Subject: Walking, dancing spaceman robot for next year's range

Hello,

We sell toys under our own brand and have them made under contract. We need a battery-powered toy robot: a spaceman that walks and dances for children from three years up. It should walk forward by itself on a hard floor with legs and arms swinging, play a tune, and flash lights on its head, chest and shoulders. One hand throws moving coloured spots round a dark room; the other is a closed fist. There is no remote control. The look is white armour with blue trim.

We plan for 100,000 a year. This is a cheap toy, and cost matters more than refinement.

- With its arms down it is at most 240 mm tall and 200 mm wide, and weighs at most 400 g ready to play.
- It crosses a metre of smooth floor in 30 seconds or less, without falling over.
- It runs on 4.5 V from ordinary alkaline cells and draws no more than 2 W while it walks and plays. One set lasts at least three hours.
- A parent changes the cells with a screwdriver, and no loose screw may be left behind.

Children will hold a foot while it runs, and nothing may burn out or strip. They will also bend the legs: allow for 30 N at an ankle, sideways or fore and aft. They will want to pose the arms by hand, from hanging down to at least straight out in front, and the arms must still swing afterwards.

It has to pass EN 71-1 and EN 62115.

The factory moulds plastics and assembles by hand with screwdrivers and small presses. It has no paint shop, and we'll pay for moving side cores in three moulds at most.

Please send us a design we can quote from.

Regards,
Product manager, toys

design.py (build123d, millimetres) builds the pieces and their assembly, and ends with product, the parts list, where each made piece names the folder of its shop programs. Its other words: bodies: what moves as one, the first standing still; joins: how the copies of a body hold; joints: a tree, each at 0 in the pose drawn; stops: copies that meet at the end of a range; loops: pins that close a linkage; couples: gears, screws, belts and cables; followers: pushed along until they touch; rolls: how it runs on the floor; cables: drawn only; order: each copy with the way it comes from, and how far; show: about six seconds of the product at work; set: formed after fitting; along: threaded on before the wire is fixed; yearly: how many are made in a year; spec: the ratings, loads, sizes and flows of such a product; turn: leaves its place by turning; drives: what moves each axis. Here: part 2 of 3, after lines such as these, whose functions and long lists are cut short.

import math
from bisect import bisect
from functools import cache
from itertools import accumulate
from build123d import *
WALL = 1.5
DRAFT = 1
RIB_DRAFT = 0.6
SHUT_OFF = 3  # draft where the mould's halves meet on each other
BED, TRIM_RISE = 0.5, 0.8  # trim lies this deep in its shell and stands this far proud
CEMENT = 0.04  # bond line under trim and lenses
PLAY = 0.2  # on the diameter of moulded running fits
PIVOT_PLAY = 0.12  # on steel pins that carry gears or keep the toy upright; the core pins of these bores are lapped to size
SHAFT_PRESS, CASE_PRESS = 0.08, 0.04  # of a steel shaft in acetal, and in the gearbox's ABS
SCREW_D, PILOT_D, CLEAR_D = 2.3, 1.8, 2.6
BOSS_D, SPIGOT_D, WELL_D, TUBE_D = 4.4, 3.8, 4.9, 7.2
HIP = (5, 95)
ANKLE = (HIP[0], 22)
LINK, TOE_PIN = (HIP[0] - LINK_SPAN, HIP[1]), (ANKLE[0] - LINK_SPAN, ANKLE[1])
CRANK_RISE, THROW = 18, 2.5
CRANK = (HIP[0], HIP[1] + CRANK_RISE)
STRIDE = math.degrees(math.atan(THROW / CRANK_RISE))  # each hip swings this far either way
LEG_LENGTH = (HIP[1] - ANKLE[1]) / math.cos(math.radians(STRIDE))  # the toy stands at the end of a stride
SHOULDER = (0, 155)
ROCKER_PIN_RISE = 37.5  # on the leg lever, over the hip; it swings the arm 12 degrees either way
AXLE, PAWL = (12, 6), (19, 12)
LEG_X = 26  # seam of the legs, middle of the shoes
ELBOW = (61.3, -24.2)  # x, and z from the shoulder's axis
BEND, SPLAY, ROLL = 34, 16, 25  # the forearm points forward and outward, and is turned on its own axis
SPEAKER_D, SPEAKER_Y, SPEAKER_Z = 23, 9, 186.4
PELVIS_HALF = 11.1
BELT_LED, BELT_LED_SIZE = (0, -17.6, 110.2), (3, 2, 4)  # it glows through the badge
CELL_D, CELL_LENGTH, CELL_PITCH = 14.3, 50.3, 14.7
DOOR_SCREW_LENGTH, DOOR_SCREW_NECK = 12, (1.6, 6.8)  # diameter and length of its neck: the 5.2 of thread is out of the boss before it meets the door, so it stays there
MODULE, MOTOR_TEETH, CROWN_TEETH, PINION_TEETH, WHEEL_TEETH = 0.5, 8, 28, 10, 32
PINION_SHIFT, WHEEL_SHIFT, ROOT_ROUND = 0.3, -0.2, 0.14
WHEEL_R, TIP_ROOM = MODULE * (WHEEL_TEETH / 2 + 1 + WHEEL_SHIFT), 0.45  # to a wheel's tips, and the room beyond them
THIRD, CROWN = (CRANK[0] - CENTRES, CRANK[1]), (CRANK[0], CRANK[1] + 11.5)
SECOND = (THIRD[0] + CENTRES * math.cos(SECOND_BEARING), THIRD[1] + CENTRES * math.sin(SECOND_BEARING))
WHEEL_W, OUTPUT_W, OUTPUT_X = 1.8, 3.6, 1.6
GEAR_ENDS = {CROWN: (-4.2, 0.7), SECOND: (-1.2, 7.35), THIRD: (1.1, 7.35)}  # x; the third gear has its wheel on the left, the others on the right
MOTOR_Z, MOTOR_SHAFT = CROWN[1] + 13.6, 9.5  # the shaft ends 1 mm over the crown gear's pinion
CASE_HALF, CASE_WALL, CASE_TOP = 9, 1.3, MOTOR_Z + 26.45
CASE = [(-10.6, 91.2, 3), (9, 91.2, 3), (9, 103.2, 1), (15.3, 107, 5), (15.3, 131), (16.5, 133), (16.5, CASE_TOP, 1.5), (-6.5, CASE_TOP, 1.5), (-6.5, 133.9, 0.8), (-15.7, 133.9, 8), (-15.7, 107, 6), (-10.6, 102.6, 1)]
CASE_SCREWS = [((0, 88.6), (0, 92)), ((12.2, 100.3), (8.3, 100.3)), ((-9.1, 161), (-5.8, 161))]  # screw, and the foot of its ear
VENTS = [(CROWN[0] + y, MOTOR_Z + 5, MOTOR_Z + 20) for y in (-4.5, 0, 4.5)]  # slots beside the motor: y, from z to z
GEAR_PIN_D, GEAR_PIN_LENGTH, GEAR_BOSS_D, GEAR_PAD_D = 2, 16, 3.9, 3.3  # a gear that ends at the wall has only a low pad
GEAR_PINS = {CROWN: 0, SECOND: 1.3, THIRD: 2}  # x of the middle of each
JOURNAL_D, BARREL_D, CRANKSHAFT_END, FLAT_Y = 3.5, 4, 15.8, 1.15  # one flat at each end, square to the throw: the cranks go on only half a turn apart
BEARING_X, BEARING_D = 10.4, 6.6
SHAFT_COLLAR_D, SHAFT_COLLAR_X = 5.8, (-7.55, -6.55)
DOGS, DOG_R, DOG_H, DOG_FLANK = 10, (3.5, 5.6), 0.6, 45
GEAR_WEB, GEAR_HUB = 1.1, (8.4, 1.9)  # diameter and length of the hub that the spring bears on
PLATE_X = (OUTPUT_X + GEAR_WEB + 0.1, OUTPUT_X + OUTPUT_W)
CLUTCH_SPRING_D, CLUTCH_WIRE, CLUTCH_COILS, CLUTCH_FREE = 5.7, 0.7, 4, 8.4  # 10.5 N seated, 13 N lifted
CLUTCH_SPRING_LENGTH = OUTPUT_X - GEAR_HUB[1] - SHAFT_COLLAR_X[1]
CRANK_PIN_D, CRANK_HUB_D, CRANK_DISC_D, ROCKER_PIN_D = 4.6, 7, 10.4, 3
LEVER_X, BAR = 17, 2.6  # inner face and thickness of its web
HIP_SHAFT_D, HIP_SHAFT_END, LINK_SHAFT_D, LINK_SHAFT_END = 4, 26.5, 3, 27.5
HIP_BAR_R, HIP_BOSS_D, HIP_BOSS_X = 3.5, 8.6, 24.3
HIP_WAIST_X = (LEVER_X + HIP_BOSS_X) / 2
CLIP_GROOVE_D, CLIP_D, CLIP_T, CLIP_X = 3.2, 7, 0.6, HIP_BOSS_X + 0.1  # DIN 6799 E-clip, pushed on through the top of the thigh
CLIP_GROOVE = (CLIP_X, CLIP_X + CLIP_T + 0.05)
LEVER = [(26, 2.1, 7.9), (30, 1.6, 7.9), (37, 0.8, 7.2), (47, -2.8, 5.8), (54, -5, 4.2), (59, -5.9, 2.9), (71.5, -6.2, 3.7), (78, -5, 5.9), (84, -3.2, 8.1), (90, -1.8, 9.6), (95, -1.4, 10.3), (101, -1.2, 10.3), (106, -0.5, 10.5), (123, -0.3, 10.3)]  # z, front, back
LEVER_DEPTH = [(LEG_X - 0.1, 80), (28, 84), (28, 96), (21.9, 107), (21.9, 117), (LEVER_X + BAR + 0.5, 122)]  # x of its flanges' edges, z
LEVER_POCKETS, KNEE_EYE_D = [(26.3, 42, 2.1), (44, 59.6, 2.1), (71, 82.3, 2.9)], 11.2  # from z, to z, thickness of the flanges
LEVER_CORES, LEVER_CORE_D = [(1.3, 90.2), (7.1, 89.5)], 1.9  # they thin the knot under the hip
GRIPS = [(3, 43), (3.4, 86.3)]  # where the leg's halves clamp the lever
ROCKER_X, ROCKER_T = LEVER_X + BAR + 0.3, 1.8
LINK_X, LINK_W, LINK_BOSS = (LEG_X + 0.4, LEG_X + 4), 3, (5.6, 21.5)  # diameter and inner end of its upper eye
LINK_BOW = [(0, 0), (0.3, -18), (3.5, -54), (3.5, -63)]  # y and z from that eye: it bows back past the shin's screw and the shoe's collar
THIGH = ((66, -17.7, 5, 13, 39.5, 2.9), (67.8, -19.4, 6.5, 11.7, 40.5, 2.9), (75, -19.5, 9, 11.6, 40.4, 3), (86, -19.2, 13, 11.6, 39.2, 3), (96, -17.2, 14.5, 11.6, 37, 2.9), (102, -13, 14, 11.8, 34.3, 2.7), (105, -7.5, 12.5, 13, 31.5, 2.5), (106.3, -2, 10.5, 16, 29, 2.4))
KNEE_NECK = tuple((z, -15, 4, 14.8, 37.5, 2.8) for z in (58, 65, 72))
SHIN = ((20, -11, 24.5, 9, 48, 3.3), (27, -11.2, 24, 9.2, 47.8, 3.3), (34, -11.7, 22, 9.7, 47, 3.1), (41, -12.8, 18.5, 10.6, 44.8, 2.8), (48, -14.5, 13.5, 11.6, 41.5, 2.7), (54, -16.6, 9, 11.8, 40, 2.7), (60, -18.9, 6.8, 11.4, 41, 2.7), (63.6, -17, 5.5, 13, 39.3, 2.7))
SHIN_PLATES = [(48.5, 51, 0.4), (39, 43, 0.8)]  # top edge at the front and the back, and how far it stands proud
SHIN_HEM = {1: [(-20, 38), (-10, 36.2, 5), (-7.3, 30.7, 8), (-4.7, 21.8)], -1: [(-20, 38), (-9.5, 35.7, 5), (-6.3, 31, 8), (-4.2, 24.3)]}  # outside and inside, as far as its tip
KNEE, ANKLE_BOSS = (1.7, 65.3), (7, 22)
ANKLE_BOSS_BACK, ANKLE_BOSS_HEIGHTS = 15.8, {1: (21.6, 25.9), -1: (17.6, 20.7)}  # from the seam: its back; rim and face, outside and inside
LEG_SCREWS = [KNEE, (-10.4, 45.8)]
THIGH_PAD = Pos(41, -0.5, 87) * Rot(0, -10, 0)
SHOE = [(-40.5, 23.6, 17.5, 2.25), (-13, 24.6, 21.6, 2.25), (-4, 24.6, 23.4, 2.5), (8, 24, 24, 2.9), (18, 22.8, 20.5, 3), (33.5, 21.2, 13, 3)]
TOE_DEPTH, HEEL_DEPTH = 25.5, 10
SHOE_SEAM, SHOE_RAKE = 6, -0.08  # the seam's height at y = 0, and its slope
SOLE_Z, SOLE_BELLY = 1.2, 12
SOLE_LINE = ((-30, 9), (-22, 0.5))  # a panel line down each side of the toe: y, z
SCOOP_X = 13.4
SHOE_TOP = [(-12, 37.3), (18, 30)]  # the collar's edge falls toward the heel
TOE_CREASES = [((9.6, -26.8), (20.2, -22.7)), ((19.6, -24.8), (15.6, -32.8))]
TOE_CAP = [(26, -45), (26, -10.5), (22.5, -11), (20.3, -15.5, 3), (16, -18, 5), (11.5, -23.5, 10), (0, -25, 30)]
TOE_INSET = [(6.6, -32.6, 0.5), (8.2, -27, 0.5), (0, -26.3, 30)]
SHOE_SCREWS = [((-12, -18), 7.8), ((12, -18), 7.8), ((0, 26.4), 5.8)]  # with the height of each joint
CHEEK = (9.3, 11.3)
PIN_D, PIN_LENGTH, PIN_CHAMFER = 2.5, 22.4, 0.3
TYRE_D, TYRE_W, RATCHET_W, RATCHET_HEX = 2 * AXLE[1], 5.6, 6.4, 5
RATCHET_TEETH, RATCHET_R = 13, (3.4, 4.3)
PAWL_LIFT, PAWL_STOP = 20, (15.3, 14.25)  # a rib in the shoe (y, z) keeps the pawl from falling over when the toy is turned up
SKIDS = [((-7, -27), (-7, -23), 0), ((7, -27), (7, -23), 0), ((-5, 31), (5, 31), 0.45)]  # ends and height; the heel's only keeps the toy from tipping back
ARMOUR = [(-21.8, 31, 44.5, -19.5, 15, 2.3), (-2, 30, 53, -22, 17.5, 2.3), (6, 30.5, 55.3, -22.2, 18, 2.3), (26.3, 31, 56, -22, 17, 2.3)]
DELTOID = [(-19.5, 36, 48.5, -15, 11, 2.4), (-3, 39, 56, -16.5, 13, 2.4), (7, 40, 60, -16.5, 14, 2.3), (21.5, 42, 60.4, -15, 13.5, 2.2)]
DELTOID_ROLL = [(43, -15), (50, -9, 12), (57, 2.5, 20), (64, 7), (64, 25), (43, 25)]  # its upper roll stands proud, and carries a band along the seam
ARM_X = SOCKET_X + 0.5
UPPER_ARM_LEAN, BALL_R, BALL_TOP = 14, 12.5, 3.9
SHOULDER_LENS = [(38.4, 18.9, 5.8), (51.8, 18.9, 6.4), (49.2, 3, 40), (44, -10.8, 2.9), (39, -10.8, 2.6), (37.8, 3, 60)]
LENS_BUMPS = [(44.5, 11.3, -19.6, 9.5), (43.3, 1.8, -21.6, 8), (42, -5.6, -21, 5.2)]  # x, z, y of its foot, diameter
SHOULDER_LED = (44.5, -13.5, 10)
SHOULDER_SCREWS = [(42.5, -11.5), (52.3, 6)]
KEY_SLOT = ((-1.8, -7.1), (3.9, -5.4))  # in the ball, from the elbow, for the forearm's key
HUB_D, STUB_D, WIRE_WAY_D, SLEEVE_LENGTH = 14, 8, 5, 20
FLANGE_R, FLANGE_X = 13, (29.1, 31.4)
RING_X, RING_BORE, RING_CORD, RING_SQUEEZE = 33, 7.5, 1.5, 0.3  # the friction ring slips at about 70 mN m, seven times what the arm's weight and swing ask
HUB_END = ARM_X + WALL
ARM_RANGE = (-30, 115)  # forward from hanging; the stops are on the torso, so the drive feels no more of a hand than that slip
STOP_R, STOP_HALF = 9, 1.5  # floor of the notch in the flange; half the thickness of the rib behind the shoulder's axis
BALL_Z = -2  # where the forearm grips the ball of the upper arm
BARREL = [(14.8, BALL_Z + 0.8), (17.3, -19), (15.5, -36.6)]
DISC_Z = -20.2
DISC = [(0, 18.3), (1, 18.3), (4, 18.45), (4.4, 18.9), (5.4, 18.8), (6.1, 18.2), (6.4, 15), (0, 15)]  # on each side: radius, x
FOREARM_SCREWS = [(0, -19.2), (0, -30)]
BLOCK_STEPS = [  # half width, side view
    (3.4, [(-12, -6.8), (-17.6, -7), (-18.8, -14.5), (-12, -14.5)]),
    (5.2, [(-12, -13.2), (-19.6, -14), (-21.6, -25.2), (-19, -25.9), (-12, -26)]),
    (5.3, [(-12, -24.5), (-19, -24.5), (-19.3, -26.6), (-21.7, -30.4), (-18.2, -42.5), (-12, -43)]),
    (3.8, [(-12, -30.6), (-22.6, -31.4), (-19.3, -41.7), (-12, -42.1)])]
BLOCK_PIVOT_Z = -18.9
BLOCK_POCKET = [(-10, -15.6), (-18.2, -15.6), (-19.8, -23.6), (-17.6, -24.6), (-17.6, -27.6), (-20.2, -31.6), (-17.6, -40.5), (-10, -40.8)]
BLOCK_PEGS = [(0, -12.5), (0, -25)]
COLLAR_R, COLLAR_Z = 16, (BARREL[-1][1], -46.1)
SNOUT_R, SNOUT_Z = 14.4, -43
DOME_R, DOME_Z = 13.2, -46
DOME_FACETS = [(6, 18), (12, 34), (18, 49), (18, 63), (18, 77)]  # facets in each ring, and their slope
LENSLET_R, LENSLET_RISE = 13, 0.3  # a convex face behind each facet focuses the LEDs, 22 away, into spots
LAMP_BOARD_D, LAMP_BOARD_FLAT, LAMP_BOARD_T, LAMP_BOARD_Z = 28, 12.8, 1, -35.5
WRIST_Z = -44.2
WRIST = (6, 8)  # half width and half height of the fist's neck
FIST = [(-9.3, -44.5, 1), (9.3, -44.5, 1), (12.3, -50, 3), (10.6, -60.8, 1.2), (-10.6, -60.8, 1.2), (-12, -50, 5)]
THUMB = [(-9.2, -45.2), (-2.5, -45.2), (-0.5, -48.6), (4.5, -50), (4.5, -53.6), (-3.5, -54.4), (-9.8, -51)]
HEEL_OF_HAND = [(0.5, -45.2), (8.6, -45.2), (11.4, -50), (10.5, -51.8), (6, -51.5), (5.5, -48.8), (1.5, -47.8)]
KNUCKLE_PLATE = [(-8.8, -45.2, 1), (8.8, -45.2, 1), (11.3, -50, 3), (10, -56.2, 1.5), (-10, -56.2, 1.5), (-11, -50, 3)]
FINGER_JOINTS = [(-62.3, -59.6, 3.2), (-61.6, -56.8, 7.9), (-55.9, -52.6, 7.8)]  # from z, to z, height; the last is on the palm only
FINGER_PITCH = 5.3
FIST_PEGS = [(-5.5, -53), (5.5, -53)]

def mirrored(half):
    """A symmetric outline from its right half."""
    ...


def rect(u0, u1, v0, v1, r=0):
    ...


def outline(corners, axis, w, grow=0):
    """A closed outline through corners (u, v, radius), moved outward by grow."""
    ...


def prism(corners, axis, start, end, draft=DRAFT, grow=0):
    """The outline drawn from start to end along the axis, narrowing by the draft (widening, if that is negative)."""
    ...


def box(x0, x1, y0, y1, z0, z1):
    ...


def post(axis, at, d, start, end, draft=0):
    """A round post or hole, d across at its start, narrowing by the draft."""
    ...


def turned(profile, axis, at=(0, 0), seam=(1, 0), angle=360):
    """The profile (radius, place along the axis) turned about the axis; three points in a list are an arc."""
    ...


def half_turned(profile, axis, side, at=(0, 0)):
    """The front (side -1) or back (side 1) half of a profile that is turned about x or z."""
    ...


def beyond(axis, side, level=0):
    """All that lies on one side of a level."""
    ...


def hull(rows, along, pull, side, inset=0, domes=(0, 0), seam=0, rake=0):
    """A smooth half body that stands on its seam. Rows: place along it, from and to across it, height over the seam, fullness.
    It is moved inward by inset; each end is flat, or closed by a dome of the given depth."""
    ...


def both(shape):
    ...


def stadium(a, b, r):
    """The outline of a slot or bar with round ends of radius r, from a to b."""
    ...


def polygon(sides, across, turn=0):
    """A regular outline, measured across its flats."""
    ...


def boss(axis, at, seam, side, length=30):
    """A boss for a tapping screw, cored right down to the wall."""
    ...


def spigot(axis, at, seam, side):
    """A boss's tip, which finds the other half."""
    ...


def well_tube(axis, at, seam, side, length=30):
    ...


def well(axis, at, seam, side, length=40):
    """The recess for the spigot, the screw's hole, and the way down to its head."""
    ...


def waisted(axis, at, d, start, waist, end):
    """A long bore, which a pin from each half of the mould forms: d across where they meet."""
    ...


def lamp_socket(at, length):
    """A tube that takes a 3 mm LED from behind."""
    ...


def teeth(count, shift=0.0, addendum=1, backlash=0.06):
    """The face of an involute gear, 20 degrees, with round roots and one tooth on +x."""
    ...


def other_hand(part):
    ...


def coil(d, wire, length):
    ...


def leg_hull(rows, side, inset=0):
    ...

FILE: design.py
def on_leg(profile, at, side):
    """A round feature, with its profile measured out from the leg's seam."""
    shift = lambda p: [shift(q) for q in p] if isinstance(p, list) else (p[0], LEG_X + side * p[1])
    return turned([shift(p) for p in profile], "x", at, (0, -1))


def ankle_boss(side, inset=0):
    """The big boss that hangs beside the shoe, open at its back."""
    rim, face = ANKLE_BOSS_HEIGHTS[side]
    if inset:
        return on_leg([(0, 13), (12.3 - inset, 13), (12.1 - inset, rim - inset / 2), (8 - inset / 2, face - 1.2 * inset), (0, face - 1.2 * inset)], ANKLE_BOSS, side)
    return on_leg([(0, ANKLE_BOSS_BACK), (12.3, ANKLE_BOSS_BACK), (12.1, rim), (8, face), (5.9, face), (5.3, face - 0.6), (4.6, face - 0.6), (4.2, face - 0.2), (0, face - 0.2)], ANKLE_BOSS, side)


@cache
def leg_skin(side, inset=0):
    with BuildPart() as leg:
        add(leg_hull(THIGH, side, inset))
        add(leg_hull(KNEE_NECK, side, inset))
        add(leg_hull(SHIN, side, inset))
        add(on_leg([(0, 0), (7.6 - inset, 0), (7.3 - inset, 14.9 - inset / 2), (5.4 - inset / 2, 16.7 - inset), (0, 16.7 - inset)], KNEE, side))
        if side > 0:
            add(THIGH_PAD * prism([(-5.5, -12, 3.5), (3.5, -12, 3.5), (6, 11.5, 4.5), (-5.5, 11.5, 4.5)], "x", -inset, -6.5 - inset, -25, -inset * 0.65))
    return leg.part


def under_hem(side):
    return prism([*SHIN_HEM[side], (2, 26.3), (16, 26.3), (28, 28.3), (28, 5), (-20, 5)], "x", LEG_X - side, LEG_X + side * 28, -SHUT_OFF)


def leg_shell(side, inside):
    rim, face = ANKLE_BOSS_HEIGHTS[side]
    with BuildPart() as shell:
        add(leg_skin(side))
        add(on_leg([(0, 11), (12.45, 11), (12.3, ANKLE_BOSS_BACK), (0, ANKLE_BOSS_BACK)], ANKLE_BOSS, side))  # the ankle boss's root
        add(ankle_boss(side))
        for front, back, rise in SHIN_PLATES:
            add(prism([(-25, 21), (30, 21), (30, back), (-25, front)], "x", LEG_X, LEG_X + side * 28) & leg_hull(SHIN, side, -rise))
        add(leg_skin(side, WALL).cut(*inside, under_hem(side)), mode=Mode.SUBTRACT)
        add(under_hem(side) - on_leg([(0, ANKLE_BOSS_BACK), (12.3, ANKLE_BOSS_BACK), (12.1, rim), (12.1, face + 1), (0, face + 1)], ANKLE_BOSS, side), mode=Mode.SUBTRACT)
        add(ankle_boss(side, WALL), mode=Mode.SUBTRACT)
        flute = prism([(LEG_X + side * x, r) for x, r in ((rim - 0.3, 12.1), (face - 0.3, 8), (face + 1, 8), (face + 1, 12.6), (rim - 0.3, 12.6))], "z", -0.3, 0.3, 0)
        add([Pos(0, *ANKLE_BOSS) * Rot(a, 0, 0) * flute for a in range(15, 360, 60)], mode=Mode.SUBTRACT)
    return shell.part


@cache
def make_left_leg_outer():
    with BuildPart() as shell:
        add(leg_shell(1, [boss("x", at, LEG_X, 1) for at in LEG_SCREWS + GRIPS]))
        add(on_leg([(3.2, 16.3), (3.7, 16.3), (4, 17), (2.9, 17)], KNEE, 1), mode=Mode.SUBTRACT)
        add(THIGH_PAD * prism([(-4, -10.5, 2.3), (2.2, -10.5, 2.3), (4.4, 10, 3.2), (-4, 10, 3.2)], "x", -0.4, 1, -20), mode=Mode.SUBTRACT)
        add([THIGH_PAD * post("x", (-0.9 + 0.3 * k, -7.2 + 4.8 * k), 4.2, -0.6, 0, 25) for k in range(4)])
        add([spigot("x", at, LEG_X, 1) for at in LEG_SCREWS])
    return shell.part


def hip_window():
    """For the shafts and the lever's upper arm."""
    (y, z), front, half, wide = HIP, LINK[0] - 2.2, HIP_BAR_R + 0.4, 6
    window = [(front, z - half, 1.5), (y + half, z - half, 1.5), (y + half, z + 2), (y + wide, z + 5), (y + wide, 110), (y - wide - 0.6, 110), (y - wide - 0.6, z + half, 1.5), (front, z + half, 1.5)]
    return prism(window, "x", LEG_X + 1, 5, -SHUT_OFF)


@cache
def make_left_leg_inner():
    ribs = [prism(rect(y - 4.5, y + 15, z - 0.5, z + 0.5), "x", LEVER_X - 0.1, 5, -RIB_DRAFT) for y, z in GRIPS]
    with BuildPart() as shell:
        add(leg_shell(-1, [*ribs, *(well_tube("x", at, LEG_X, -1) for at in LEG_SCREWS)]))
        add([well("x", at, LEG_X, -1) for at in LEG_SCREWS], mode=Mode.SUBTRACT)
        add(hip_window(), mode=Mode.SUBTRACT)
    return shell.part


def make_right_leg_outer():
    return other_hand(make_left_leg_outer())


def make_right_leg_inner():
    return other_hand(make_left_leg_inner())


def ankle_eye(at, parting):
    """The long eye at the foot of a lever or link; it fills the gap between the sole's cheeks."""
    ends = [LEG_X + side * (CHEEK[0] - 0.2) for side in (-1, 1)]
    r = lambda x: 2.85 - abs(x - parting) * math.tan(math.radians(RIB_DRAFT))
    return turned([(0, ends[0]), (r(ends[0]), ends[0]), (r(parting), parting), (r(ends[1]), ends[1]), (0, ends[1])], "x", at, (0, -1))


def ankle_bore(at):
    return waisted("x", at, PIN_D + PIVOT_PLAY, LEG_X - CHEEK[0], LEG_X, LEG_X + CHEEK[0])


def shaft_bore(at, d, mouth, floor):
    """A bore with a lead-in, for an end of the hip or link shaft."""
    r = (d + PIVOT_PLAY) / 2
    return turned([(0, mouth), (r + 0.5, mouth), (r, mouth + 0.5), (r, floor), (0, floor)], "x", at)


def lever_sides(low, high, inset=0):
    """The lever's outline between two heights, with both edges moved inward by inset."""
    cut = lambda z: next([p + (q - p) * (z - a[0]) / (b[0] - a[0]) for p, q in zip(a, b)] for a, b in zip(LEVER, LEVER[1:]) if z <= b[0])
    rows = [cut(low), *(row for row in LEVER if low < row[0] < high), cut(high)]
    return [*((front + inset, z) for z, front, _ in rows), *((back - inset, z) for z, _, back in rows[::-1])]


@cache
def make_left_leg_lever():
    (y, z), web, deepest = HIP, LEVER_X + BAR, max(LEVER_DEPTH)[0]
    top, foot, way = (y, z + ROCKER_PIN_RISE), (y, z - LEG_LENGTH), CLIP_D / 2 + 0.2
    sides = [(y + 2.2, foot[1]), (y - 2.2, foot[1]), *lever_sides(LEVER[0][0], LEVER[-1][0])]
    side_view = prism([(web, 0), (LEVER_DEPTH[0][0], 0), *LEVER_DEPTH, (web, LEVER_DEPTH[-1][1] + 0.1)], "y", -10, 15, 0)
    pockets = [*(lever_sides(*pocket) for pocket in LEVER_POCKETS), rect(y - way, y + way, z - way, 130, 3)]
    with BuildPart() as lever:
        add([prism(sides, "x", LEVER_X, web, 0), prism([(y + u, v, *r) for u, v, *r in mirrored([(5.3, LEVER[-1][0]), (2.4, top[1] + 2.4, 2)])], "x", LEVER_X, web, 0)])
        add((prism(sides, "x", web, deepest + 1, RIB_DRAFT) & side_view).cut(*(prism(pocket, "x", web, deepest + 1, -RIB_DRAFT) for pocket in pockets)))
        add([post("x", HIP, HIP_BOSS_D, web, HIP_BOSS_X, RIB_DRAFT), post("x", KNEE, KNEE_EYE_D, LEVER_X, LEVER_DEPTH[0][0], DRAFT), post("x", top, ROCKER_PIN_D, LEVER_X, ROCKER_X + ROCKER_T)])
        add(ankle_eye(foot, LEVER_X + BAR / 2))
        add(prism(stadium((y, CRANK[1] - THROW - 0.3), (y, CRANK[1] + THROW + 0.3), (CRANK_PIN_D + PLAY) / 2), "x", LEVER_X, web, 0), mode=Mode.SUBTRACT)
        add([shaft_bore(HIP, HIP_SHAFT_D, LEVER_X, HIP_WAIST_X), waisted("x", HIP, HIP_SHAFT_D + PIVOT_PLAY, LEVER_X, HIP_WAIST_X, HIP_BOSS_X), ankle_bore(foot), waisted("x", KNEE, TUBE_D + 0.3, LEVER_X, LEVER_X + BAR / 2, LEG_X)], mode=Mode.SUBTRACT)
        add([post("x", GRIPS[1], BOSS_D + 0.15, LEG_X - 0.1, deepest, -5), post("x", GRIPS[1], 3.2, web, LEG_X, -RIB_DRAFT)], mode=Mode.SUBTRACT)  # socket for the outer half's post
        add([post("x", at, LEVER_CORE_D, web, deepest, -RIB_DRAFT) for at in LEVER_CORES], mode=Mode.SUBTRACT)
    return lever.part


def make_right_leg_lever():
    return other_hand(make_left_leg_lever())


@cache
def make_left_levelling_link():
    spine, (d, inner), middle = [*LINK_BOW, (0.6, -LEG_LENGTH)], LINK_BOSS, sum(LINK_X) / 2
    bar = [(y + way * LINK_W / 2, z) for way in (-1, 1) for y, z in spine[::way]]
    with BuildPart() as link:
        add([prism(bar, "x", middle, x, RIB_DRAFT) for x in LINK_X])
        add([ankle_eye((0, -LEG_LENGTH), middle), *(post("x", (0, 0), d, middle, x, RIB_DRAFT) for x in (inner, LINK_X[1]))])
        add([shaft_bore((0, 0), LINK_SHAFT_D, inner, LINK_SHAFT_END + 0.3), ankle_bore((0, -LEG_LENGTH))], mode=Mode.SUBTRACT)
    return link.part


def make_right_levelling_link():
    return other_hand(make_left_levelling_link())


def make_hip_shaft():
    r, groove, end, (near, far) = HIP_SHAFT_D / 2, CLIP_GROOVE_D / 2, HIP_SHAFT_END, CLIP_GROOVE
    half = [(r, near), (groove, near), (groove, far), (r, far), (r, end - PIN_CHAMFER), (r - PIN_CHAMFER, end), (0, end)]
    with BuildPart() as shaft:
        with BuildSketch(Plane.XZ):
            Polygon(*((x, -z) for x, z in half[::-1]), *half, align=None)
        revolve(axis=Axis.Z)
    return shaft.part


@cache
def shoe_hull(side, inset=0, rise=0):
    return hull([(y, -half, half, high + rise if side > 0 else SOLE_BELLY, n if side > 0 else 2.6) for y, half, high, n in SHOE], "y", "z", side, inset, (TOE_DEPTH, HEEL_DEPTH), SHOE_SEAM, SHOE_RAKE)


def over_collar(lift=0):
    return prism([*((y, z + lift) for y, z in SHOE_TOP), *((y, 50) for y, _ in SHOE_TOP[::-1])], "x", -15, 15, 0)


@cache
def shoe_skin(inset=0):
    """The upper: a dome, scooped out at the ankles, with a collar that stands up inside the shin."""
    side_view = lambda ahead, floor: [(-17 - ahead, 38), (-7.2 - ahead, 17, 12), (-3.5 - ahead, floor, 2), (21, floor, 4), (24, 16), (36, 20), (36, 38)]
    scoop = Solid.make_loft([outline(side_view(-2.5, 8.6), "x", -inset, inset * 0.9), outline(side_view(4, 8.4), "x", 15, inset * 0.9 + 1.3)], ruled=True)
    with BuildPart() as shoe:
        add(shoe_hull(1, inset))
        add(both(Pos(SCOOP_X, 0, 8) * Rot(0, -DRAFT, 0) * Pos(0, 0, -8) * scoop), mode=Mode.SUBTRACT)
        add(prism(mirrored([(4.5, -9.9, 5), (11.4, -2.5, 6), (11.4, 16.2, 2.5)]), "z", 21, 42, DRAFT, -inset) - over_collar(inset))
    return shoe.part


def toe_window(grow=0):
    return prism(mirrored(TOE_INSET), "z", 12, 32, 0, grow)


def make_shoe():
    with BuildPart() as shoe:
        add(shoe_skin())
        add(prism(mirrored(TOE_CAP), "z", 3, 34, RIB_DRAFT) & shoe_hull(1, -0.2, 0.5))
        for ends in TOE_CREASES:
            add(both(prism([corner[:2] for corner in stadium(*ends, 0.45)], "z", 9, 32, -RIB_DRAFT) - shoe_hull(1, 0.15, 0.3)), mode=Mode.SUBTRACT)
        add(prism(rect(-8.4, 8.4, -18, -14.3, 0.9), "z", 26.3, 32.2, 8))  # tongue
        pawl_stop = prism(rect(-3, 3, PAWL_STOP[0] - 0.5, PAWL_STOP[0] + 0.5), "z", PAWL_STOP[1], 32, -RIB_DRAFT)
        add(shoe_skin(WALL).cut(pawl_stop, *(boss("z", at, z, 1) for at, z in SHOE_SCREWS)), mode=Mode.SUBTRACT)
        add(toe_window(), mode=Mode.SUBTRACT)
        add([spigot("z", at, z, 1) for at, z in SHOE_SCREWS])
    return shoe.part


def make_toe_inset():
    with BuildPart() as inset:
        add(toe_window(-0.1) & shoe_hull(1, -0.2))
        add(toe_window(1.5) & shoe_hull(1, WALL + CEMENT))  # flange
        add(shoe_hull(1, 2.6), mode=Mode.SUBTRACT)
    return inset.part


FOOT_PINS = [ANKLE, TOE_PIN, AXLE, PAWL]


def sole_skin(inset=0):
    return shoe_hull(-1, inset) & beyond("z", 1, SOLE_Z + inset)


def pin_holes(side):
    """The pins slip through the cheek at their tips, and are knurled into the other."""
    return [post("x", at, PIN_D - 0.04 if side > 0 else PIN_D + 0.02, side * (CHEEK[0] - 0.5), side * 40) for at in FOOT_PINS]


def make_sole():
    web = [(TOE_PIN[0] - 5, 2), (TOE_PIN[0] - 3.2, ANKLE[1] + 3.1, 3), (8.2, ANKLE[1] + 3.1, 3), (11, PAWL[1] + 3, 2), (PAWL[0] + 2.9, PAWL[1] + 3, 2.5), (PAWL[0] + 3.2, 2)]
    cheek = prism(web, "x", 8, 13, 0) & prism(rect(CHEEK[0] - 0.05, CHEEK[1] + 0.2, -15, 30), "z", 2, 26, RIB_DRAFT)
    with BuildPart() as sole:
        add(sole_skin())
        add(prism([corner[:2] for corner in stadium(*SOLE_LINE, 0.35)], "x", -30, 30, 0) - shoe_hull(-1, 0.2), mode=Mode.SUBTRACT)
        add(sole_skin(WALL), mode=Mode.SUBTRACT)
        add([*both(cheek), *(post("z", at, 5.8, z, 2.2, -14) for at, z in SHOE_SCREWS)])
        add([prism(stadium(*ends, 1.6), "z", SOLE_Z + 0.5, low, 20) for *ends, low in SKIDS])
        add(prism(rect(-CHEEK[0] + 0.1, CHEEK[0] - 0.1, AXLE[0] - 5.7, AXLE[0] + 5.7, 0.5), "z", 0, 3.5, 0), mode=Mode.SUBTRACT)
        add([*(well("z", at, z, -1, 8) for at, z in SHOE_SCREWS), *pin_holes(1), *pin_holes(-1)], mode=Mode.SUBTRACT)
    return sole.part


def make_foot_pin():
    with BuildPart() as pin:
        Cylinder(PIN_D / 2, PIN_LENGTH)
        chamfer(pin.edges().filter_by(GeomType.CIRCLE), PIN_CHAMFER)
    return pin.part


def make_ratchet():
    root, tip = RATCHET_R
    step, end = 360 / RATCHET_TEETH, CHEEK[0] - 0.2
    saw = [(-r * math.cos(math.radians(a)), -r * math.sin(math.radians(a))) for k in range(RATCHET_TEETH) for r, a in ((root, k * step), (tip, k * step), (tip, k * step + 4))]
    with BuildPart() as ratchet:
        add(prism(saw, "z", -RATCHET_W / 2, RATCHET_W / 2, 0))
        add([prism(polygon(6, RATCHET_HEX + 0.16), "z", 0, side * end, RIB_DRAFT) for side in (-1, 1)])
        add(waisted("z", (0, 0), PIN_D + PLAY, -end, 0, end), mode=Mode.SUBTRACT)
    return ratchet.part


def make_wheel():
    with BuildPart() as wheel:
        Cylinder(TYRE_D / 2, TYRE_W)
        chamfer(wheel.edges().filter_by(GeomType.CIRCLE), 0.5)
        with BuildSketch():
            RegularPolygon(RATCHET_HEX / 2 - 0.02, 6, major_radius=False)
        extrude(amount=TYRE_W, both=True, mode=Mode.SUBTRACT)
    return wheel.part


def make_pawl():
    """Its weight drops it into the ratchet: the wheels roll forward only."""
    nose = (AXLE[0] - PAWL[0] + 0.1, AXLE[1] - PAWL[1] + RATCHET_R[0] + 0.12)
    with BuildPart() as pawl:
        add(prism([nose, (nose[0] + 1, nose[1] + 0.35), (nose[0] + 3, nose[1] + 1.2), (0, -1.6), (0, 1.9), (nose[0] + 1.5, nose[1] + 3, 1), (nose[0], nose[1] + 1.3)], "x", -2.6, 2.6, 0))
        add([post("x", (0, 0), 4.8, 0, side * (CHEEK[0] - 0.2), RIB_DRAFT) for side in (-1, 1)])
        add(waisted("x", (0, 0), PIN_D + PLAY, -10, 0, 10), mode=Mode.SUBTRACT)
    return pawl.part


# ======== Arms; the left shoulder is drawn about its axis, forearms down their own ========

def arm_hull(rows, side, inset, domes):
    return hull([(z, inner, outer, back if side > 0 else -front, n) for z, inner, outer, front, back, n in rows], "z", "y", side, inset, domes)


@cache
def armour_skin(side, inset=0):
    return arm_hull(ARMOUR, side, inset, (14, 18))


def deltoid_skin(side, inset=0):
    return arm_hull(DELTOID, side, inset, (11, 12))


UPPER_ARM = Pos(ELBOW[0], 0, ELBOW[1]) * Rot(0, -UPPER_ARM_LEAN, 0)


def elbow(hand):
    """The forearm's place on the shoulder piece."""
    return Pos(hand * ELBOW[0], 0, ELBOW[1]) * Rot(-BEND, -hand * SPLAY, hand * ROLL) * Pos(0, 0, -BALL_Z)


@cache
def shoulder_skin(side, inset=0):
    """Armour, deltoid, and the upper arm with the ball that the forearm clamps."""
    r, top = BALL_R - inset, BALL_TOP / math.cos(math.radians(BEND)) + 0.2
    upper_arm = half_turned([(0, 31), [(6.2 - inset, 31), (7.3 - inset, 17), (7.5 - inset, -4)], (0, -4)], "z", side)
    lid = math.tan(math.radians(BEND if side > 0 else DRAFT))
    ball = half_turned([[(0, r), (r, 0), (0, -r)]], "z", side) - prism([(-side * 2, top + 2 * lid), (side * 15, top - 15 * lid), (side * 15, 20), (-side * 2, 20)], "x", -15, 15, 0, inset)
    with BuildPart() as shoulder:
        add(armour_skin(side, inset))
        add(deltoid_skin(side, inset))
        add([UPPER_ARM * upper_arm, UPPER_ARM * ball])
        add(prism(rect(20, ARM_X, -60, 60), "y", -side, side * 30, -RIB_DRAFT, inset), mode=Mode.SUBTRACT)
    return shoulder.part


def shoulder_notches(side):
    """The hub's bore with the groove of the friction ring, and the wires' way out of the ball."""
    r, groove = (STUB_D + PLAY) / 2, STUB_D / 2 + RING_CORD - RING_SQUEEZE
    bore = [(0, FLANGE_X[0] - 0.3), (r + 0.4, FLANGE_X[0] - 0.3), (r, FLANGE_X[0] + 0.3), (r, RING_X - 1.05), (groove, RING_X - 1), (groove, RING_X + 1), (r, RING_X + 1.05), (r, HUB_END + 0.5), (0, HUB_END + 0.5)]
    return [half_turned(bore, "x", side), UPPER_ARM * half_turned([(0, -9), (2.2, -9), (2.2, -13), (0, -13)], "z", side)]


def stop_notch(side):
    """Where the torso's rib runs in the flange: the rear half has the backward stop, the front half the forward one."""
    a = math.radians(90 + ARM_RANGE[side < 0])
    on_face = lambda r: (r * math.sin(a) - side * STOP_HALF * math.cos(a), -r * math.cos(a) - side * STOP_HALF * math.sin(a))
    slab = prism(rect(FLANGE_X[0] - 1, FLANGE_X[1] + 1, -20, 20), "y", 0, side * 18, SHUT_OFF)
    if side > 0:
        return (prism([(-1, 0), on_face(3), on_face(16), (17, 17), (-1, 17)], "x", 25, 35, 0) & slab) - post("x", (0, 0), 2 * STOP_R, 25, 35)
    return prism([(1, HUB_D / 2 + 0.45), on_face(STOP_R + 0.1), on_face(15), (1, 17)], "x", 25, 35, 0) & slab


def shoulder_shell(side, inside):
    hub = half_turned([(0, FLANGE_X[0]), (1, FLANGE_X[0]), (FLANGE_R, FLANGE_X[0] + 0.3), (FLANGE_R, FLANGE_X[1] - 0.15), (HUB_D / 2, FLANGE_X[1]), (HUB_D / 2, ARM_X + 0.6), (0, ARM_X + 0.6)], "x", side)
    with BuildPart() as shell:
        add(shoulder_skin(side))
        add(prism(DELTOID_ROLL, "y", 0, side * 20, SHUT_OFF) & deltoid_skin(side, -0.6))
        add(prism(rect(48, 64, 9, 25), "y", 0, side * 1.4) & deltoid_skin(side, -1))
        add(shoulder_skin(side, WALL).cut(*inside), mode=Mode.SUBTRACT)
        add(hub)
        add([*shoulder_notches(side), stop_notch(side)], mode=Mode.SUBTRACT)
    return shell.part


def lens_bed(grow=0):
    return prism(SHOULDER_LENS, "y", -6, -28, 0, grow)


@cache
def make_left_shoulder_front():
    with BuildPart() as shell:
        add(shoulder_shell(-1, [boss("y", at, 0, -1) for at in SHOULDER_SCREWS]))
        add((lens_bed(1.2) & armour_skin(-1, -0.4)) - armour_skin(-1, BED / 2))  # bezel
        add(lens_bed(0.1) - armour_skin(-1, BED), mode=Mode.SUBTRACT)
        add([post("y", SHOULDER_LED[::2], 5.6, -12, -28), post("y", LENS_BUMPS[1][:2], 5, -12, -28)], mode=Mode.SUBTRACT)  # for the lens's socket, and for the light
        add([spigot("y", at, 0, -1) for at in SHOULDER_SCREWS])
    return shell.part


def elbow_key():
    """A rib in the forearm's socket that clocks the ball."""
    return Pos(0, 0, BALL_Z) * (prism(rect(3, 8.5, -0.7, 0.7), "y", 5, 14, 0) - Solid.make_sphere(BALL_R - 1.1))


@cache
def make_left_shoulder_rear():
    with BuildPart() as shell:
        add(shoulder_shell(1, [well_tube("y", at, 0, 1) for at in SHOULDER_SCREWS]))
        add([well("y", at, 0, 1) for at in SHOULDER_SCREWS], mode=Mode.SUBTRACT)
        add(Pos(ELBOW[0], 0, ELBOW[1]) * prism(stadium(*KEY_SLOT, 1.3), "y", 6.5, 14, 0), mode=Mode.SUBTRACT)
    return shell.part


@cache
def make_left_shoulder_lens():
    with BuildPart() as lens:
        add(lens_bed() & armour_skin(-1, -TRIM_RISE))
        for x, z, y, d in LENS_BUMPS:  # three round bumps
            add(post("y", (x, z), d + 3, y + 4, y - 4, 20) & armour_skin(-1, -TRIM_RISE - 0.6))
        add(armour_skin(-1, BED - CEMENT) - lamp_socket(SHOULDER_LED, 9), mode=Mode.SUBTRACT)
    return lens.part


def make_right_shoulder_front():
    return other_hand(make_left_shoulder_front())


def make_right_shoulder_rear():
    return other_hand(make_left_shoulder_rear())


def make_right_shoulder_lens():
    return other_hand(make_left_shoulder_lens())


def rocker_pin(hand):
    """Where the leg lever's pin stands, from the shoulder's axis; the left leg is back, the right one forward."""
    lean = math.radians(hand * STRIDE)
    return HIP[0] - ROCKER_PIN_RISE * math.sin(lean) - SHOULDER[0], HIP[1] + ROCKER_PIN_RISE * math.cos(lean) - SHOULDER[1]


@cache
def make_left_arm_rocker():
    near, far = sorted(math.hypot(*rocker_pin(hand)) for hand in (1, -1))
    face = ROCKER_X + ROCKER_T
    with BuildPart() as rocker:
        add(prism(mirrored([(3.4, -far - 4, 3), (3.6, -14), (5, 0)]), "x", ROCKER_X, face, 0))
        add(turned([(0, ROCKER_X - 2.2), (STUB_D / 2, ROCKER_X - 2.2), (STUB_D / 2, ROCKER_X), (5.4, ROCKER_X), (5.2, FLANGE_X[0] - 0.2), (STUB_D / 2 + 0.03, FLANGE_X[0] - 0.2), (STUB_D / 2 - 0.03, HUB_END), (STUB_D / 2 - 0.4, HUB_END + 0.7), (0, HUB_END + 0.7)], "x"))
        add([post("x", (0, 0), WIRE_WAY_D, HUB_END + 0.7, FLANGE_X[1]), post("x", (0, 0), WIRE_WAY_D + 0.35, FLANGE_X[1], ROCKER_X - 2.2, -RIB_DRAFT)], mode=Mode.SUBTRACT)
        add(prism(stadium((0, 0.8 - near), (0, -far - 0.4), (ROCKER_PIN_D + PLAY) / 2), "x", ROCKER_X, face, 0), mode=Mode.SUBTRACT)
    return rocker.part


def make_right_arm_rocker():
    return other_hand(make_left_arm_rocker())


def barrel(inset=0):
    return [(r - inset, z) for r, z in BARREL]

def forearm_room(side, fist, swell=0):
    """The ball's socket, the hollow, and the pocket of the fist's flange or the groove of the lamp board."""
    r, lip = BALL_R + CEMENT + swell, LAMP_BOARD_D / 2 - 1.2
    mouth = math.sqrt(BALL_R ** 2 - BALL_TOP ** 2) + CEMENT + swell
    top, foot = BALL_Z + BALL_TOP, BALL_Z - BALL_TOP
    socket = [(0, top + 0.6), (mouth + 0.3, top + 0.6), [(mouth, top), (r, BALL_Z), (mouth, foot)], [(14.3 + swell, foot - 0.7), (BARREL[1][0] - WALL + swell, BARREL[1][1]), (14.55 + swell, -33.2)]]
    if fist:
        return half_turned([*socket, (14 + swell, WRIST_Z + 3), (12 + swell, WRIST_Z + 1.7 - swell), (0, WRIST_Z + 1.5 - swell)], "z", side)
    groove = [(lip, LAMP_BOARD_Z + LAMP_BOARD_T + 0.1), (LAMP_BOARD_D / 2 + 0.2, LAMP_BOARD_Z + LAMP_BOARD_T + 0.05), (LAMP_BOARD_D / 2 + 0.2, LAMP_BOARD_Z - 0.05), (lip, LAMP_BOARD_Z - 0.1)]
    past = (SNOUT_Z if side < 0 else COLLAR_Z[0] - 0.5) - 0.6
    end = [(14.7, -35.9), (13.5, -36.2), (13.5, past)] if swell else [(lip, -33.45), *groove, (lip, past)]
    return half_turned([*socket, *end, (0, past)], "z", side)


def wrist_notch(side):
    return prism(rect(-WRIST[0] - 0.1, WRIST[0] + 0.1, WRIST_Z - 0.6, WRIST_Z + 2.5), "y", 0, side * (WRIST[1] + 0.1), RIB_DRAFT)


@cache
def forearm_shell(side, fist):
    top = [*((r, BALL_Z + z) for r, z in ((0, BALL_TOP + 0.4), (12.6, BALL_TOP + 0.25), (13.3, BALL_TOP - 0.3), (13.6, 2.2), (14.3, 1.9))), barrel()]
    # Only the front half reaches into the collar, so the rear comes off and frees the lamp board
    snout = [(SNOUT_R, COLLAR_Z[0] - 0.05), (SNOUT_R, SNOUT_Z + 0.5), (0, SNOUT_Z + 0.45)] if side < 0 else [(0, COLLAR_Z[0] - 0.05)]
    end = [[BARREL[-1], (16.6, -40), (14.2, WRIST_Z + 0.3)], (0, WRIST_Z)] if fist else snout
    inside = [elbow_key(), *(well_tube("y", at, 0, 1) for at in FOREARM_SCREWS)] if side > 0 else [boss("y", at, 0, -1) for at in FOREARM_SCREWS]
    swollen = lambda by: half_turned([(0, BARREL[0][1]), barrel(-by), (0, BARREL[-1][1])], "z", side)
    with BuildPart() as shell:
        add(half_turned(top + end, "z", side))
        add(prism([(12.5, -5, 1), (25, -5), (25, -33.5), (12.5, -33.5, 1), (14.3, -19, 40)], "y", 0, side * 14) & swollen(0.45))  # plate on the outer side
        add(both(half_turned(DISC, "x", side, (0, DISC_Z))))
        if side < 0:  # a lug on the top ring, and a panel line with a jog
            add(prism(rect(-1.6, 1.6, BALL_Z + 1.2, BALL_Z + BALL_TOP - 0.1, 0.4), "y", -12.8, -14.5, 5))
            add(prism([(-0.5, -3), (0.5, -3), (0.5, -26), (-1.5, -28.5), (-1.5, -35), (-2.5, -35), (-2.5, -28.1), (-0.5, -25.6)], "y", -10, -20, 0) - swollen(-0.3), mode=Mode.SUBTRACT)
        add(forearm_room(side, fist).cut(*inside), mode=Mode.SUBTRACT)
        if fist:
            add(wrist_notch(side), mode=Mode.SUBTRACT)
        if side > 0:
            add([well("y", at, 0, 1) for at in FOREARM_SCREWS], mode=Mode.SUBTRACT)
        else:
            add([spigot("y", at, 0, -1) for at in FOREARM_SCREWS])
    return shell.part


def make_dome_forearm_front():
    with BuildPart() as shell:
        add(forearm_shell(-1, False))
        add(box(-6.3, 6.3, -LAMP_BOARD_FLAT - 0.1, -14.3, LAMP_BOARD_Z - 0.3, LAMP_BOARD_Z + LAMP_BOARD_T + 0.3))  # clocks the lamp board
        add([post("y", at, 2 + CEMENT, -13, -20) for at in BLOCK_PEGS], mode=Mode.SUBTRACT)
    return shell.part


def make_dome_forearm_rear():
    return forearm_shell(1, False)


def make_fist_forearm_front():
    return other_hand(forearm_shell(-1, True))


def make_fist_forearm_rear():
    return other_hand(forearm_shell(1, True))


def block_seat(swell=0):
    """Barrel and collar, as the forearm block sits on them."""
    return turned([(0, BARREL[0][1]), barrel(-swell), (COLLAR_R + swell, COLLAR_Z[0] + 0.1), (COLLAR_R + swell, COLLAR_Z[1]), (0, COLLAR_Z[1])], "z")


def make_forearm_block():
    with BuildPart() as block:
        for half, side_view in BLOCK_STEPS:
            add(prism(side_view, "x", -8, 8, 0) & prism(rect(-half, half, -45, 0), "y", -15, -24, 4))
        add(prism(stadium((-4.9, BLOCK_PIVOT_Z), (4.9, BLOCK_PIVOT_Z), 2.1), "y", -14, -18.6, 10))  # pivots on both sides
        add(prism(BLOCK_POCKET, "x", -4, 4, 0) & prism(rect(-3.4, 3.4, -45, 0), "y", -14, -24, 3), mode=Mode.SUBTRACT)
        add(block_seat(CEMENT), mode=Mode.SUBTRACT)
        add([post("y", at, 2, -14.4, y) for at, y in zip(BLOCK_PEGS, (-17.5, -18.5))])
    return block.part


def make_dome_collar():
    top, end = COLLAR_Z
    with BuildPart() as collar:
        with BuildSketch(Plane.XZ):
            Polygon((SNOUT_R + 0.5, top - 0.1), (COLLAR_R, top - 0.1), (COLLAR_R - 0.12, end + 0.5), (COLLAR_R - 0.6, end),
                    (DOME_R + 0.3, end), (DOME_R + 0.3, end + WALL), (SNOUT_R + 0.1, end + WALL), (SNOUT_R + 0.18, top - 0.5), align=None)
        revolve(axis=Axis.Z)
    return collar.part


def make_dome():
    """Drawn tip up. Each ring of facets is a pyramid that touches the sphere."""
    rim, r, a = DOME_Z - SNOUT_Z + 0.1, DOME_R - WALL, math.radians(12)
    on_lenslet = lambda a: (LENSLET_R * math.sin(a), r - LENSLET_RISE + LENSLET_R * (1 - math.cos(a)))
    lenslet = turned([[on_lenslet(0), on_lenslet(a / 2), on_lenslet(a)], (0, DOME_R)], "z")
    lenslets = [Rot(0, 0, (n + 0.5 + k % 2 / 2) * 360 / count) * Rot(0, slope, 0) * lenslet for k, (count, slope) in enumerate(DOME_FACETS) for n in range(count)]
    with BuildPart() as dome:
        add(post("z", (0, 0), 2 * DOME_R + 0.3, rim, DOME_R, DRAFT))
        for k, (count, slope) in enumerate(DOME_FACETS):
            across = lambda z: 2 * (DOME_R - z * math.cos(math.radians(slope))) / math.sin(math.radians(slope))
            add(Solid.make_loft([outline(polygon(count, across(z), k % 2 * 180 / count), "z", z) for z in (rim - 1, DOME_R + 0.2)], ruled=True), mode=Mode.INTERSECT)
        add([post("z", (0, 0), 2 * SNOUT_R - 0.7, rim, rim + WALL - CEMENT), post("z", (0, 0), 3.6, DOME_R - 0.5, DOME_R + 0.4, 25)])
        add(turned([(0, rim), (r + 0.1, rim), [(r, 0), (r * math.sqrt(0.5), r * math.sqrt(0.5)), (0, r)]], "z").cut(*lenslets), mode=Mode.SUBTRACT)
    return dome.part


def make_lamp_board():
    with BuildPart() as board:
        with BuildSketch():
            Circle(LAMP_BOARD_D / 2)
            split(bisect_by=Plane.XZ.offset(-LAMP_BOARD_FLAT))
        extrude(amount=LAMP_BOARD_T)
    return board.part


def fist_half(side, plates):
    """Side 1 is the palm. Four jointed fingers wrap round both halves."""
    wide, high = WRIST
    neck = mirrored([(high, WRIST_Z - 1), (high, WRIST_Z + 1.9), (high + 2, WRIST_Z + 1.9), (high + 2, WRIST_Z + 3.3)])
    with BuildPart() as fist:
        add([prism(FIST, "x", 0, side * 7, 3), prism(neck, "x", 0, side * wide)])
        for y in (FINGER_PITCH * (k - 1.5) for k in range(4)):
            add([prism(rect(y - 2.3, y + 2.3, z0, z1, 0.9), "x", 0, side * x, 3) for z0, z1, x in FINGER_JOINTS[:3 if side > 0 else 2]])
        add([prism(corners, "x", side * 6.5, side * x, 20) for corners, x in plates])
        add([prism(FIST, "x", 0, side * 5.6, 3, -WALL), prism(rect(-high + WALL, high - WALL, WRIST_Z - 3, WRIST_Z + 1.8), "x", 0, side * (wide - WALL))], mode=Mode.SUBTRACT)
    return fist.part


def make_fist_palm():
    with BuildPart() as palm:
        add(fist_half(1, [(THUMB, 9.2), (HEEL_OF_HAND, 8.3)]))
        add([turned([(0, 6), (1.2, 6), (1.2, -1.7), (0.9, -2), (0, -2)], "x", at) for at in FIST_PEGS])
    return palm.part


def make_fist_back():
    with BuildPart() as back:
        add(fist_half(-1, [(KNUCKLE_PLATE, 9)]))
        add([post("x", at, 4.6, 0, -6, -RIB_DRAFT) - post("x", at, 2.4 + CEMENT, 0, -6) for at in FIST_PEGS])
    return back.part


# ======== Gearbox. Gears are drawn on z, which becomes x ========

def gear_case(side):
    wall, hip_boss = side * (CASE_HALF - CASE_WALL), side * (LEVER_X - 0.15)
    bosses = [post("x", at, GEAR_PAD_D if ends[side > 0] > CASE_HALF - 2 else GEAR_BOSS_D, ends[side > 0] + side * 0.1, wall, -RIB_DRAFT) for at, ends in GEAR_ENDS.items()]
    with BuildPart() as case:
        add(prism(CASE, "x", 0, side * CASE_HALF, RIB_DRAFT))
        add([prism(stadium(screw, foot, BOSS_D / 2), "x", 0, side * (WALL if side > 0 else 7.6), RIB_DRAFT) for screw, foot in CASE_SCREWS])
        add(prism(CASE, "x", 0, wall, RIB_DRAFT, -1.25), mode=Mode.SUBTRACT)
        add(prism(rect(-6, 16, MOTOR_Z - 1.3, MOTOR_Z - 0.08), "x", 0, wall, -RIB_DRAFT))  # the motor stands on this
        add(prism(stadium(LINK, HIP, HIP_BAR_R), "x", side * CASE_HALF, side * (PELVIS_HALF + 0.2), 0))  # the hip bar, which the torso grips
        add([post("x", HIP, 2 * HIP_BAR_R - 0.2, side * CASE_HALF, hip_boss, DRAFT), post("x", CRANK, BEARING_D, side * CASE_HALF, side * BEARING_X, DRAFT), *bosses])
        if side > 0:
            add([post("x", at, 4.6, CASE_HALF, CASE_HALF + x, DRAFT) for at, x in GEAR_PINS.items() if x])
        else:
            add(post("x", SECOND, 2 * (WHEEL_R + TIP_ROOM), GEAR_ENDS[SECOND][0] - TIP_ROOM, 2, -RIB_DRAFT) & post("x", THIRD, GEAR_BOSS_D + 1, -2, 2), mode=Mode.SUBTRACT)  # the second wheel passes the third pin's boss
        add([post("x", at, GEAR_PIN_D + 0.02, x + side * (GEAR_PIN_LENGTH / 2 + 0.1), -side * 2, -RIB_DRAFT) for at, x in GEAR_PINS.items()], mode=Mode.SUBTRACT)
        add([case_bore(CRANK, JOURNAL_D + PIVOT_PLAY, wall, side * BEARING_X), case_bore(HIP, HIP_SHAFT_D - CASE_PRESS, wall, hip_boss, 6), case_bore(LINK, LINK_SHAFT_D - CASE_PRESS, wall, side * (PELVIS_HALF + 0.2))], mode=Mode.SUBTRACT)
        add([prism(stadium((y, low), (y, high), 1.2), "x", side * CASE_HALF, wall, SHUT_OFF) for y, low, high in VENTS], mode=Mode.SUBTRACT)
        add(case_notches(side), mode=Mode.SUBTRACT)
        add([post("x", screw, CLEAR_D if side > 0 else PILOT_D, 0, side * 8, RIB_DRAFT) for screw, _ in CASE_SCREWS], mode=Mode.SUBTRACT)
    return case.part


def case_bore(at, d, inner, outer, taper=0):
    """A shaft's bore, with a lead-in at each mouth. A long one is drafted over the taper's length, and grips at its outer end."""
    r, way = d / 2, math.copysign(1, outer)
    wide = r + taper * math.tan(math.radians(DRAFT))
    return turned([(0, inner), (wide + 0.3, inner), (wide, inner + way * 0.3), (r, inner + way * (0.3 + taper)), (r, outer - way * 0.3), (r + 0.3, outer), (0, outer)], "x", at)


def case_notches(side):
    """Half seats for the motor's two bosses."""
    return [post("z", (0, CROWN[0]), d, z0, z1) & beyond("x", side) for d, z0, z1 in ((6.1, MOTOR_Z - 2, MOTOR_Z + 0.5), (10.2, MOTOR_Z + 24.5, MOTOR_Z + 27))]


def make_gearbox_left():
    return gear_case(1)


def make_gearbox_right():
    return gear_case(-1)


def make_motor_pinion():
    with BuildPart() as pinion:
        extrude(teeth(MOTOR_TEETH, 0.35, 0.95), 5)
        Hole(1.95 / 2)  # pressed on the motor's shaft
    return pinion.part


def make_crown_gear():
    disc, inner, outer = 1.3, MODULE * CROWN_TEETH / 2 - 0.2, MODULE * CROWN_TEETH / 2 + 1.1
    tooth = prism(mirrored([(0.5, disc - 0.2), (0.12, disc + 1.15)]), "x", inner, outer - 0.05, 0)
    with BuildPart() as gear:
        add(post("z", (0, 0), 2 * outer, 0, disc))
        with PolarLocations(0, CROWN_TEETH):
            add(tooth)
        extrude(teeth(PINION_TEETH, PINION_SHIFT, 0.95), GEAR_ENDS[CROWN][1] - GEAR_ENDS[CROWN][0])
        Hole((GEAR_PIN_D + PIVOT_PLAY) / 2)
    return gear.part


def wheel_and_pinion(at):
    with BuildPart() as gear:
        extrude(teeth(WHEEL_TEETH, WHEEL_SHIFT), WHEEL_W)
        extrude(teeth(PINION_TEETH, PINION_SHIFT, 0.95), GEAR_ENDS[at][1] - GEAR_ENDS[at][0])
        Hole((GEAR_PIN_D + PIVOT_PLAY) / 2)
    return gear.part


def make_compound_gear():
    return wheel_and_pinion(SECOND)


def make_short_compound_gear():
    return wheel_and_pinion(THIRD)


def dog(face):
    """One tooth of the clutch, on +x. Its flanks are planes that pass through the axis half way up."""
    a = math.pi / (2 * DOGS)
    half = lambda r, h: r * math.tan(a) + (DOG_H / 2 + 0.02 - h) / math.tan(math.radians(DOG_FLANK)) / math.cos(a)
    return Solid.make_loft([outline(mirrored([(half(r, h), face + h) for h in (0, DOG_H)]), "x", r) for r in (DOG_R[0], DOG_R[1] - 0.15)], ruled=True)


def make_output_gear():
    d, length = GEAR_HUB
    with BuildPart() as gear:
        extrude(teeth(WHEEL_TEETH, WHEEL_SHIFT), OUTPUT_W)
        add(post("z", (0, 0), 2 * DOG_R[1] + 0.5, GEAR_WEB, OUTPUT_W, -DRAFT), mode=Mode.SUBTRACT)
        add(post("z", (0, 0), d, 0, -length, DRAFT))
        with PolarLocations(0, DOGS):
            add(dog(GEAR_WEB))
        Hole((BARREL_D + PIVOT_PLAY) / 2)
    return gear.part


def make_clutch_plate():
    length, r = PLATE_X[1] - PLATE_X[0], (JOURNAL_D - SHAFT_PRESS) / 2
    disc = OUTPUT_W - GEAR_WEB - DOG_H - 0.05
    with BuildPart() as plate:
        with BuildSketch(Plane.XZ):
            Polygon((r, 0), (DOG_R[1], 0), (DOG_R[1], disc), (DOG_R[0] - 0.4, disc), (DOG_R[0] - 0.5, length), (r + 0.1, length), (r, length - 0.3), align=None)
        revolve(axis=Axis.Z)
        with PolarLocations(0, DOGS):
            add(dog(disc))
    return plate.part


def make_clutch_spring():
    return coil(CLUTCH_SPRING_D, CLUTCH_WIRE, CLUTCH_SPRING_LENGTH)


def crankshaft_profile():
    r, barrel_r, collar_r, end, (low, high) = JOURNAL_D / 2, BARREL_D / 2, SHAFT_COLLAR_D / 2, CRANKSHAFT_END, SHAFT_COLLAR_X
    return [(0, -end), (r - PIN_CHAMFER, -end), (r, PIN_CHAMFER - end), (r, low), (collar_r, low), (collar_r, high), (barrel_r, high), (barrel_r, PLATE_X[0]), (r, PLATE_X[0]), (r, end - PIN_CHAMFER), (r - PIN_CHAMFER, end), (0, end)]


def make_crankshaft():
    with BuildPart() as shaft:
        with BuildSketch(Plane.XZ):
            Polygon(*crankshaft_profile(), align=None)
        revolve(axis=Axis.Z)
        add([box(-2, 2, FLAT_Y, 2, side * (BEARING_X + 0.1), side * CRANKSHAFT_END) for side in (-1, 1)], mode=Mode.SUBTRACT)
    return shaft.part


def make_crank():
    foot, face, r, flat = BEARING_X + 0.15, LEVER_X - 0.3, (JOURNAL_D - SHAFT_PRESS) / 2, FLAT_Y - SHAFT_PRESS / 2
    hub, disc, pin, tip = CRANK_HUB_D / 2, CRANK_DISC_D / 2, CRANK_PIN_D / 2, LEVER_X + BAR
    socket = turned([(0, foot), (r + 0.35, foot), (r, foot + 0.35), (r, CRANKSHAFT_END), (0, CRANKSHAFT_END)], "z")
    with BuildPart() as crank:
        with BuildSketch(Plane.XZ):
            Polygon((0, foot), (hub, foot), (hub + 0.1, face - 2.4), (disc, face - 2.4), (disc, face), (0, face), align=None)
        revolve(axis=Axis.Z)
        add(turned([(0, face), (pin + 0.25, face), (pin, face + 0.25), (pin, tip - 0.3), (pin - 0.3, tip), (0.8, tip), (0.75, face + 0.6), (0, face + 0.6)], "z", (THROW, 0)))
        add(socket - prism([(flat + 0.5, foot - 0.1), (flat, foot + 0.4), (flat, face), (3, face), (3, foot - 0.1)], "x", -3, 3, 0), mode=Mode.SUBTRACT)
    return crank.part


# ======== Bought parts ========

def make_screw(length=8, tip=(0.25, 1.84)):
    with BuildPart() as screw:
        with BuildSketch(Plane.XZ):
            Polygon((0, -length), (tip[0], -length), (SCREW_D / 2, tip[1] - length), (SCREW_D / 2, 0), (2.2, 0), (2.2, 1.1), (1.45, 1.91), (0, 1.91), align=None)
        revolve(axis=Axis.Z)
        with Locations(Pos(0, 0, 1.91), Pos(0, 0, 1.91) * Rot(0, 0, 90)):
            Box(2.2, 0.5, 1.6, mode=Mode.SUBTRACT)
    return screw.part


def make_captive_screw():
    d, length = DOOR_SCREW_NECK
    with BuildPart() as screw:
        add(make_screw(DOOR_SCREW_LENGTH, (0.8, 0.7)))
        with BuildSketch():
            Circle(SCREW_D / 2 + 0.1)
            Circle(d / 2, mode=Mode.SUBTRACT)
        extrude(amount=-length, mode=Mode.SUBTRACT)
    return screw.part


def make_dowel(d, length):
    with BuildPart() as dowel:
        Cylinder(d / 2, length, align=(Align.CENTER, Align.CENTER, Align.MIN))
        chamfer(dowel.edges().filter_by(GeomType.CIRCLE), d / 10)
    return dowel.part


def make_clip():
    with BuildPart() as clip:
        with BuildSketch():
            Circle(CLIP_D / 2)
            Circle(CLIP_GROOVE_D / 2, mode=Mode.SUBTRACT)
            Polygon((0, -1.35), (0, 1.35), (CLIP_D, 1.35), (CLIP_D, -1.35), align=None, mode=Mode.SUBTRACT)
        extrude(amount=CLIP_T)
    return clip.part


def make_motor():
    with BuildPart() as motor:
        with BuildSketch():
            Circle(10)
            Rectangle(15, 20, mode=Mode.INTERSECT)
        extrude(amount=-25)
        add([post("z", (0, 0), 6, 0, 1.6), post("z", (0, 0), 10, -25, -27)])
        add([box(x - 0.2, x + 0.2, -1, 1, -27, -28.2) for x in (-3.5, 3.5)])  # solder tags
        add(post("z", (0, 0), 2.04, 2, -24), mode=Mode.SUBTRACT)
    return motor.part


def make_motor_shaft():
    with BuildPart() as shaft:
        add(post("z", (0, 0), 2, -23.95, MOTOR_SHAFT))
    return shaft.part


def make_cell():
    r = CELL_D / 2
    with BuildPart() as cell:
        with BuildSketch(Plane.XZ):
            Polygon((0, 0), (r - 0.4, 0), (r, 0.5), (r, 48.6), (r - 0.4, 49.1), (2.55, 49.1), (2.55, CELL_LENGTH), (0, CELL_LENGTH), align=None)
        revolve(axis=Axis.Z)
    return cell.part


def make_led():
    with BuildPart() as led:
        add(turned([(0, 0), (1.9, 0), (1.9, 1), (1.5, 1), [(1.5, 3.66), (1.06, 4.72), (0, 5.16)]], "z"))
        add([box(x - 0.25, x + 0.25, -0.25, 0.25, -4, 0) for x in (-1.25, 1.25)])
    return led.part


def make_flat_led():
    with BuildPart() as led:
        Box(*BELT_LED_SIZE)
        with BuildSketch(led.faces().sort_by(Axis.Z)[-1]):
            with GridLocations(2, 0, 2, 1):
                Rectangle(0.5, 0.5)
        extrude(amount=1.8)
    return led.part


def make_speaker():
    r = SPEAKER_D / 2
    with BuildPart() as speaker:
        add(turned([(0, -0.6), (r - 1.8, -0.3), (r - 1.8, 0), (r, 0), (r, -1.8), (6.5, -2.8), (6.5, -4.8), (0, -4.8)], "z"))
        add([box(x - 0.8, x + 0.8, -9.5, -7.5, -2, -3.2) for x in (-2, 2)])  # solder tags
    return speaker.part
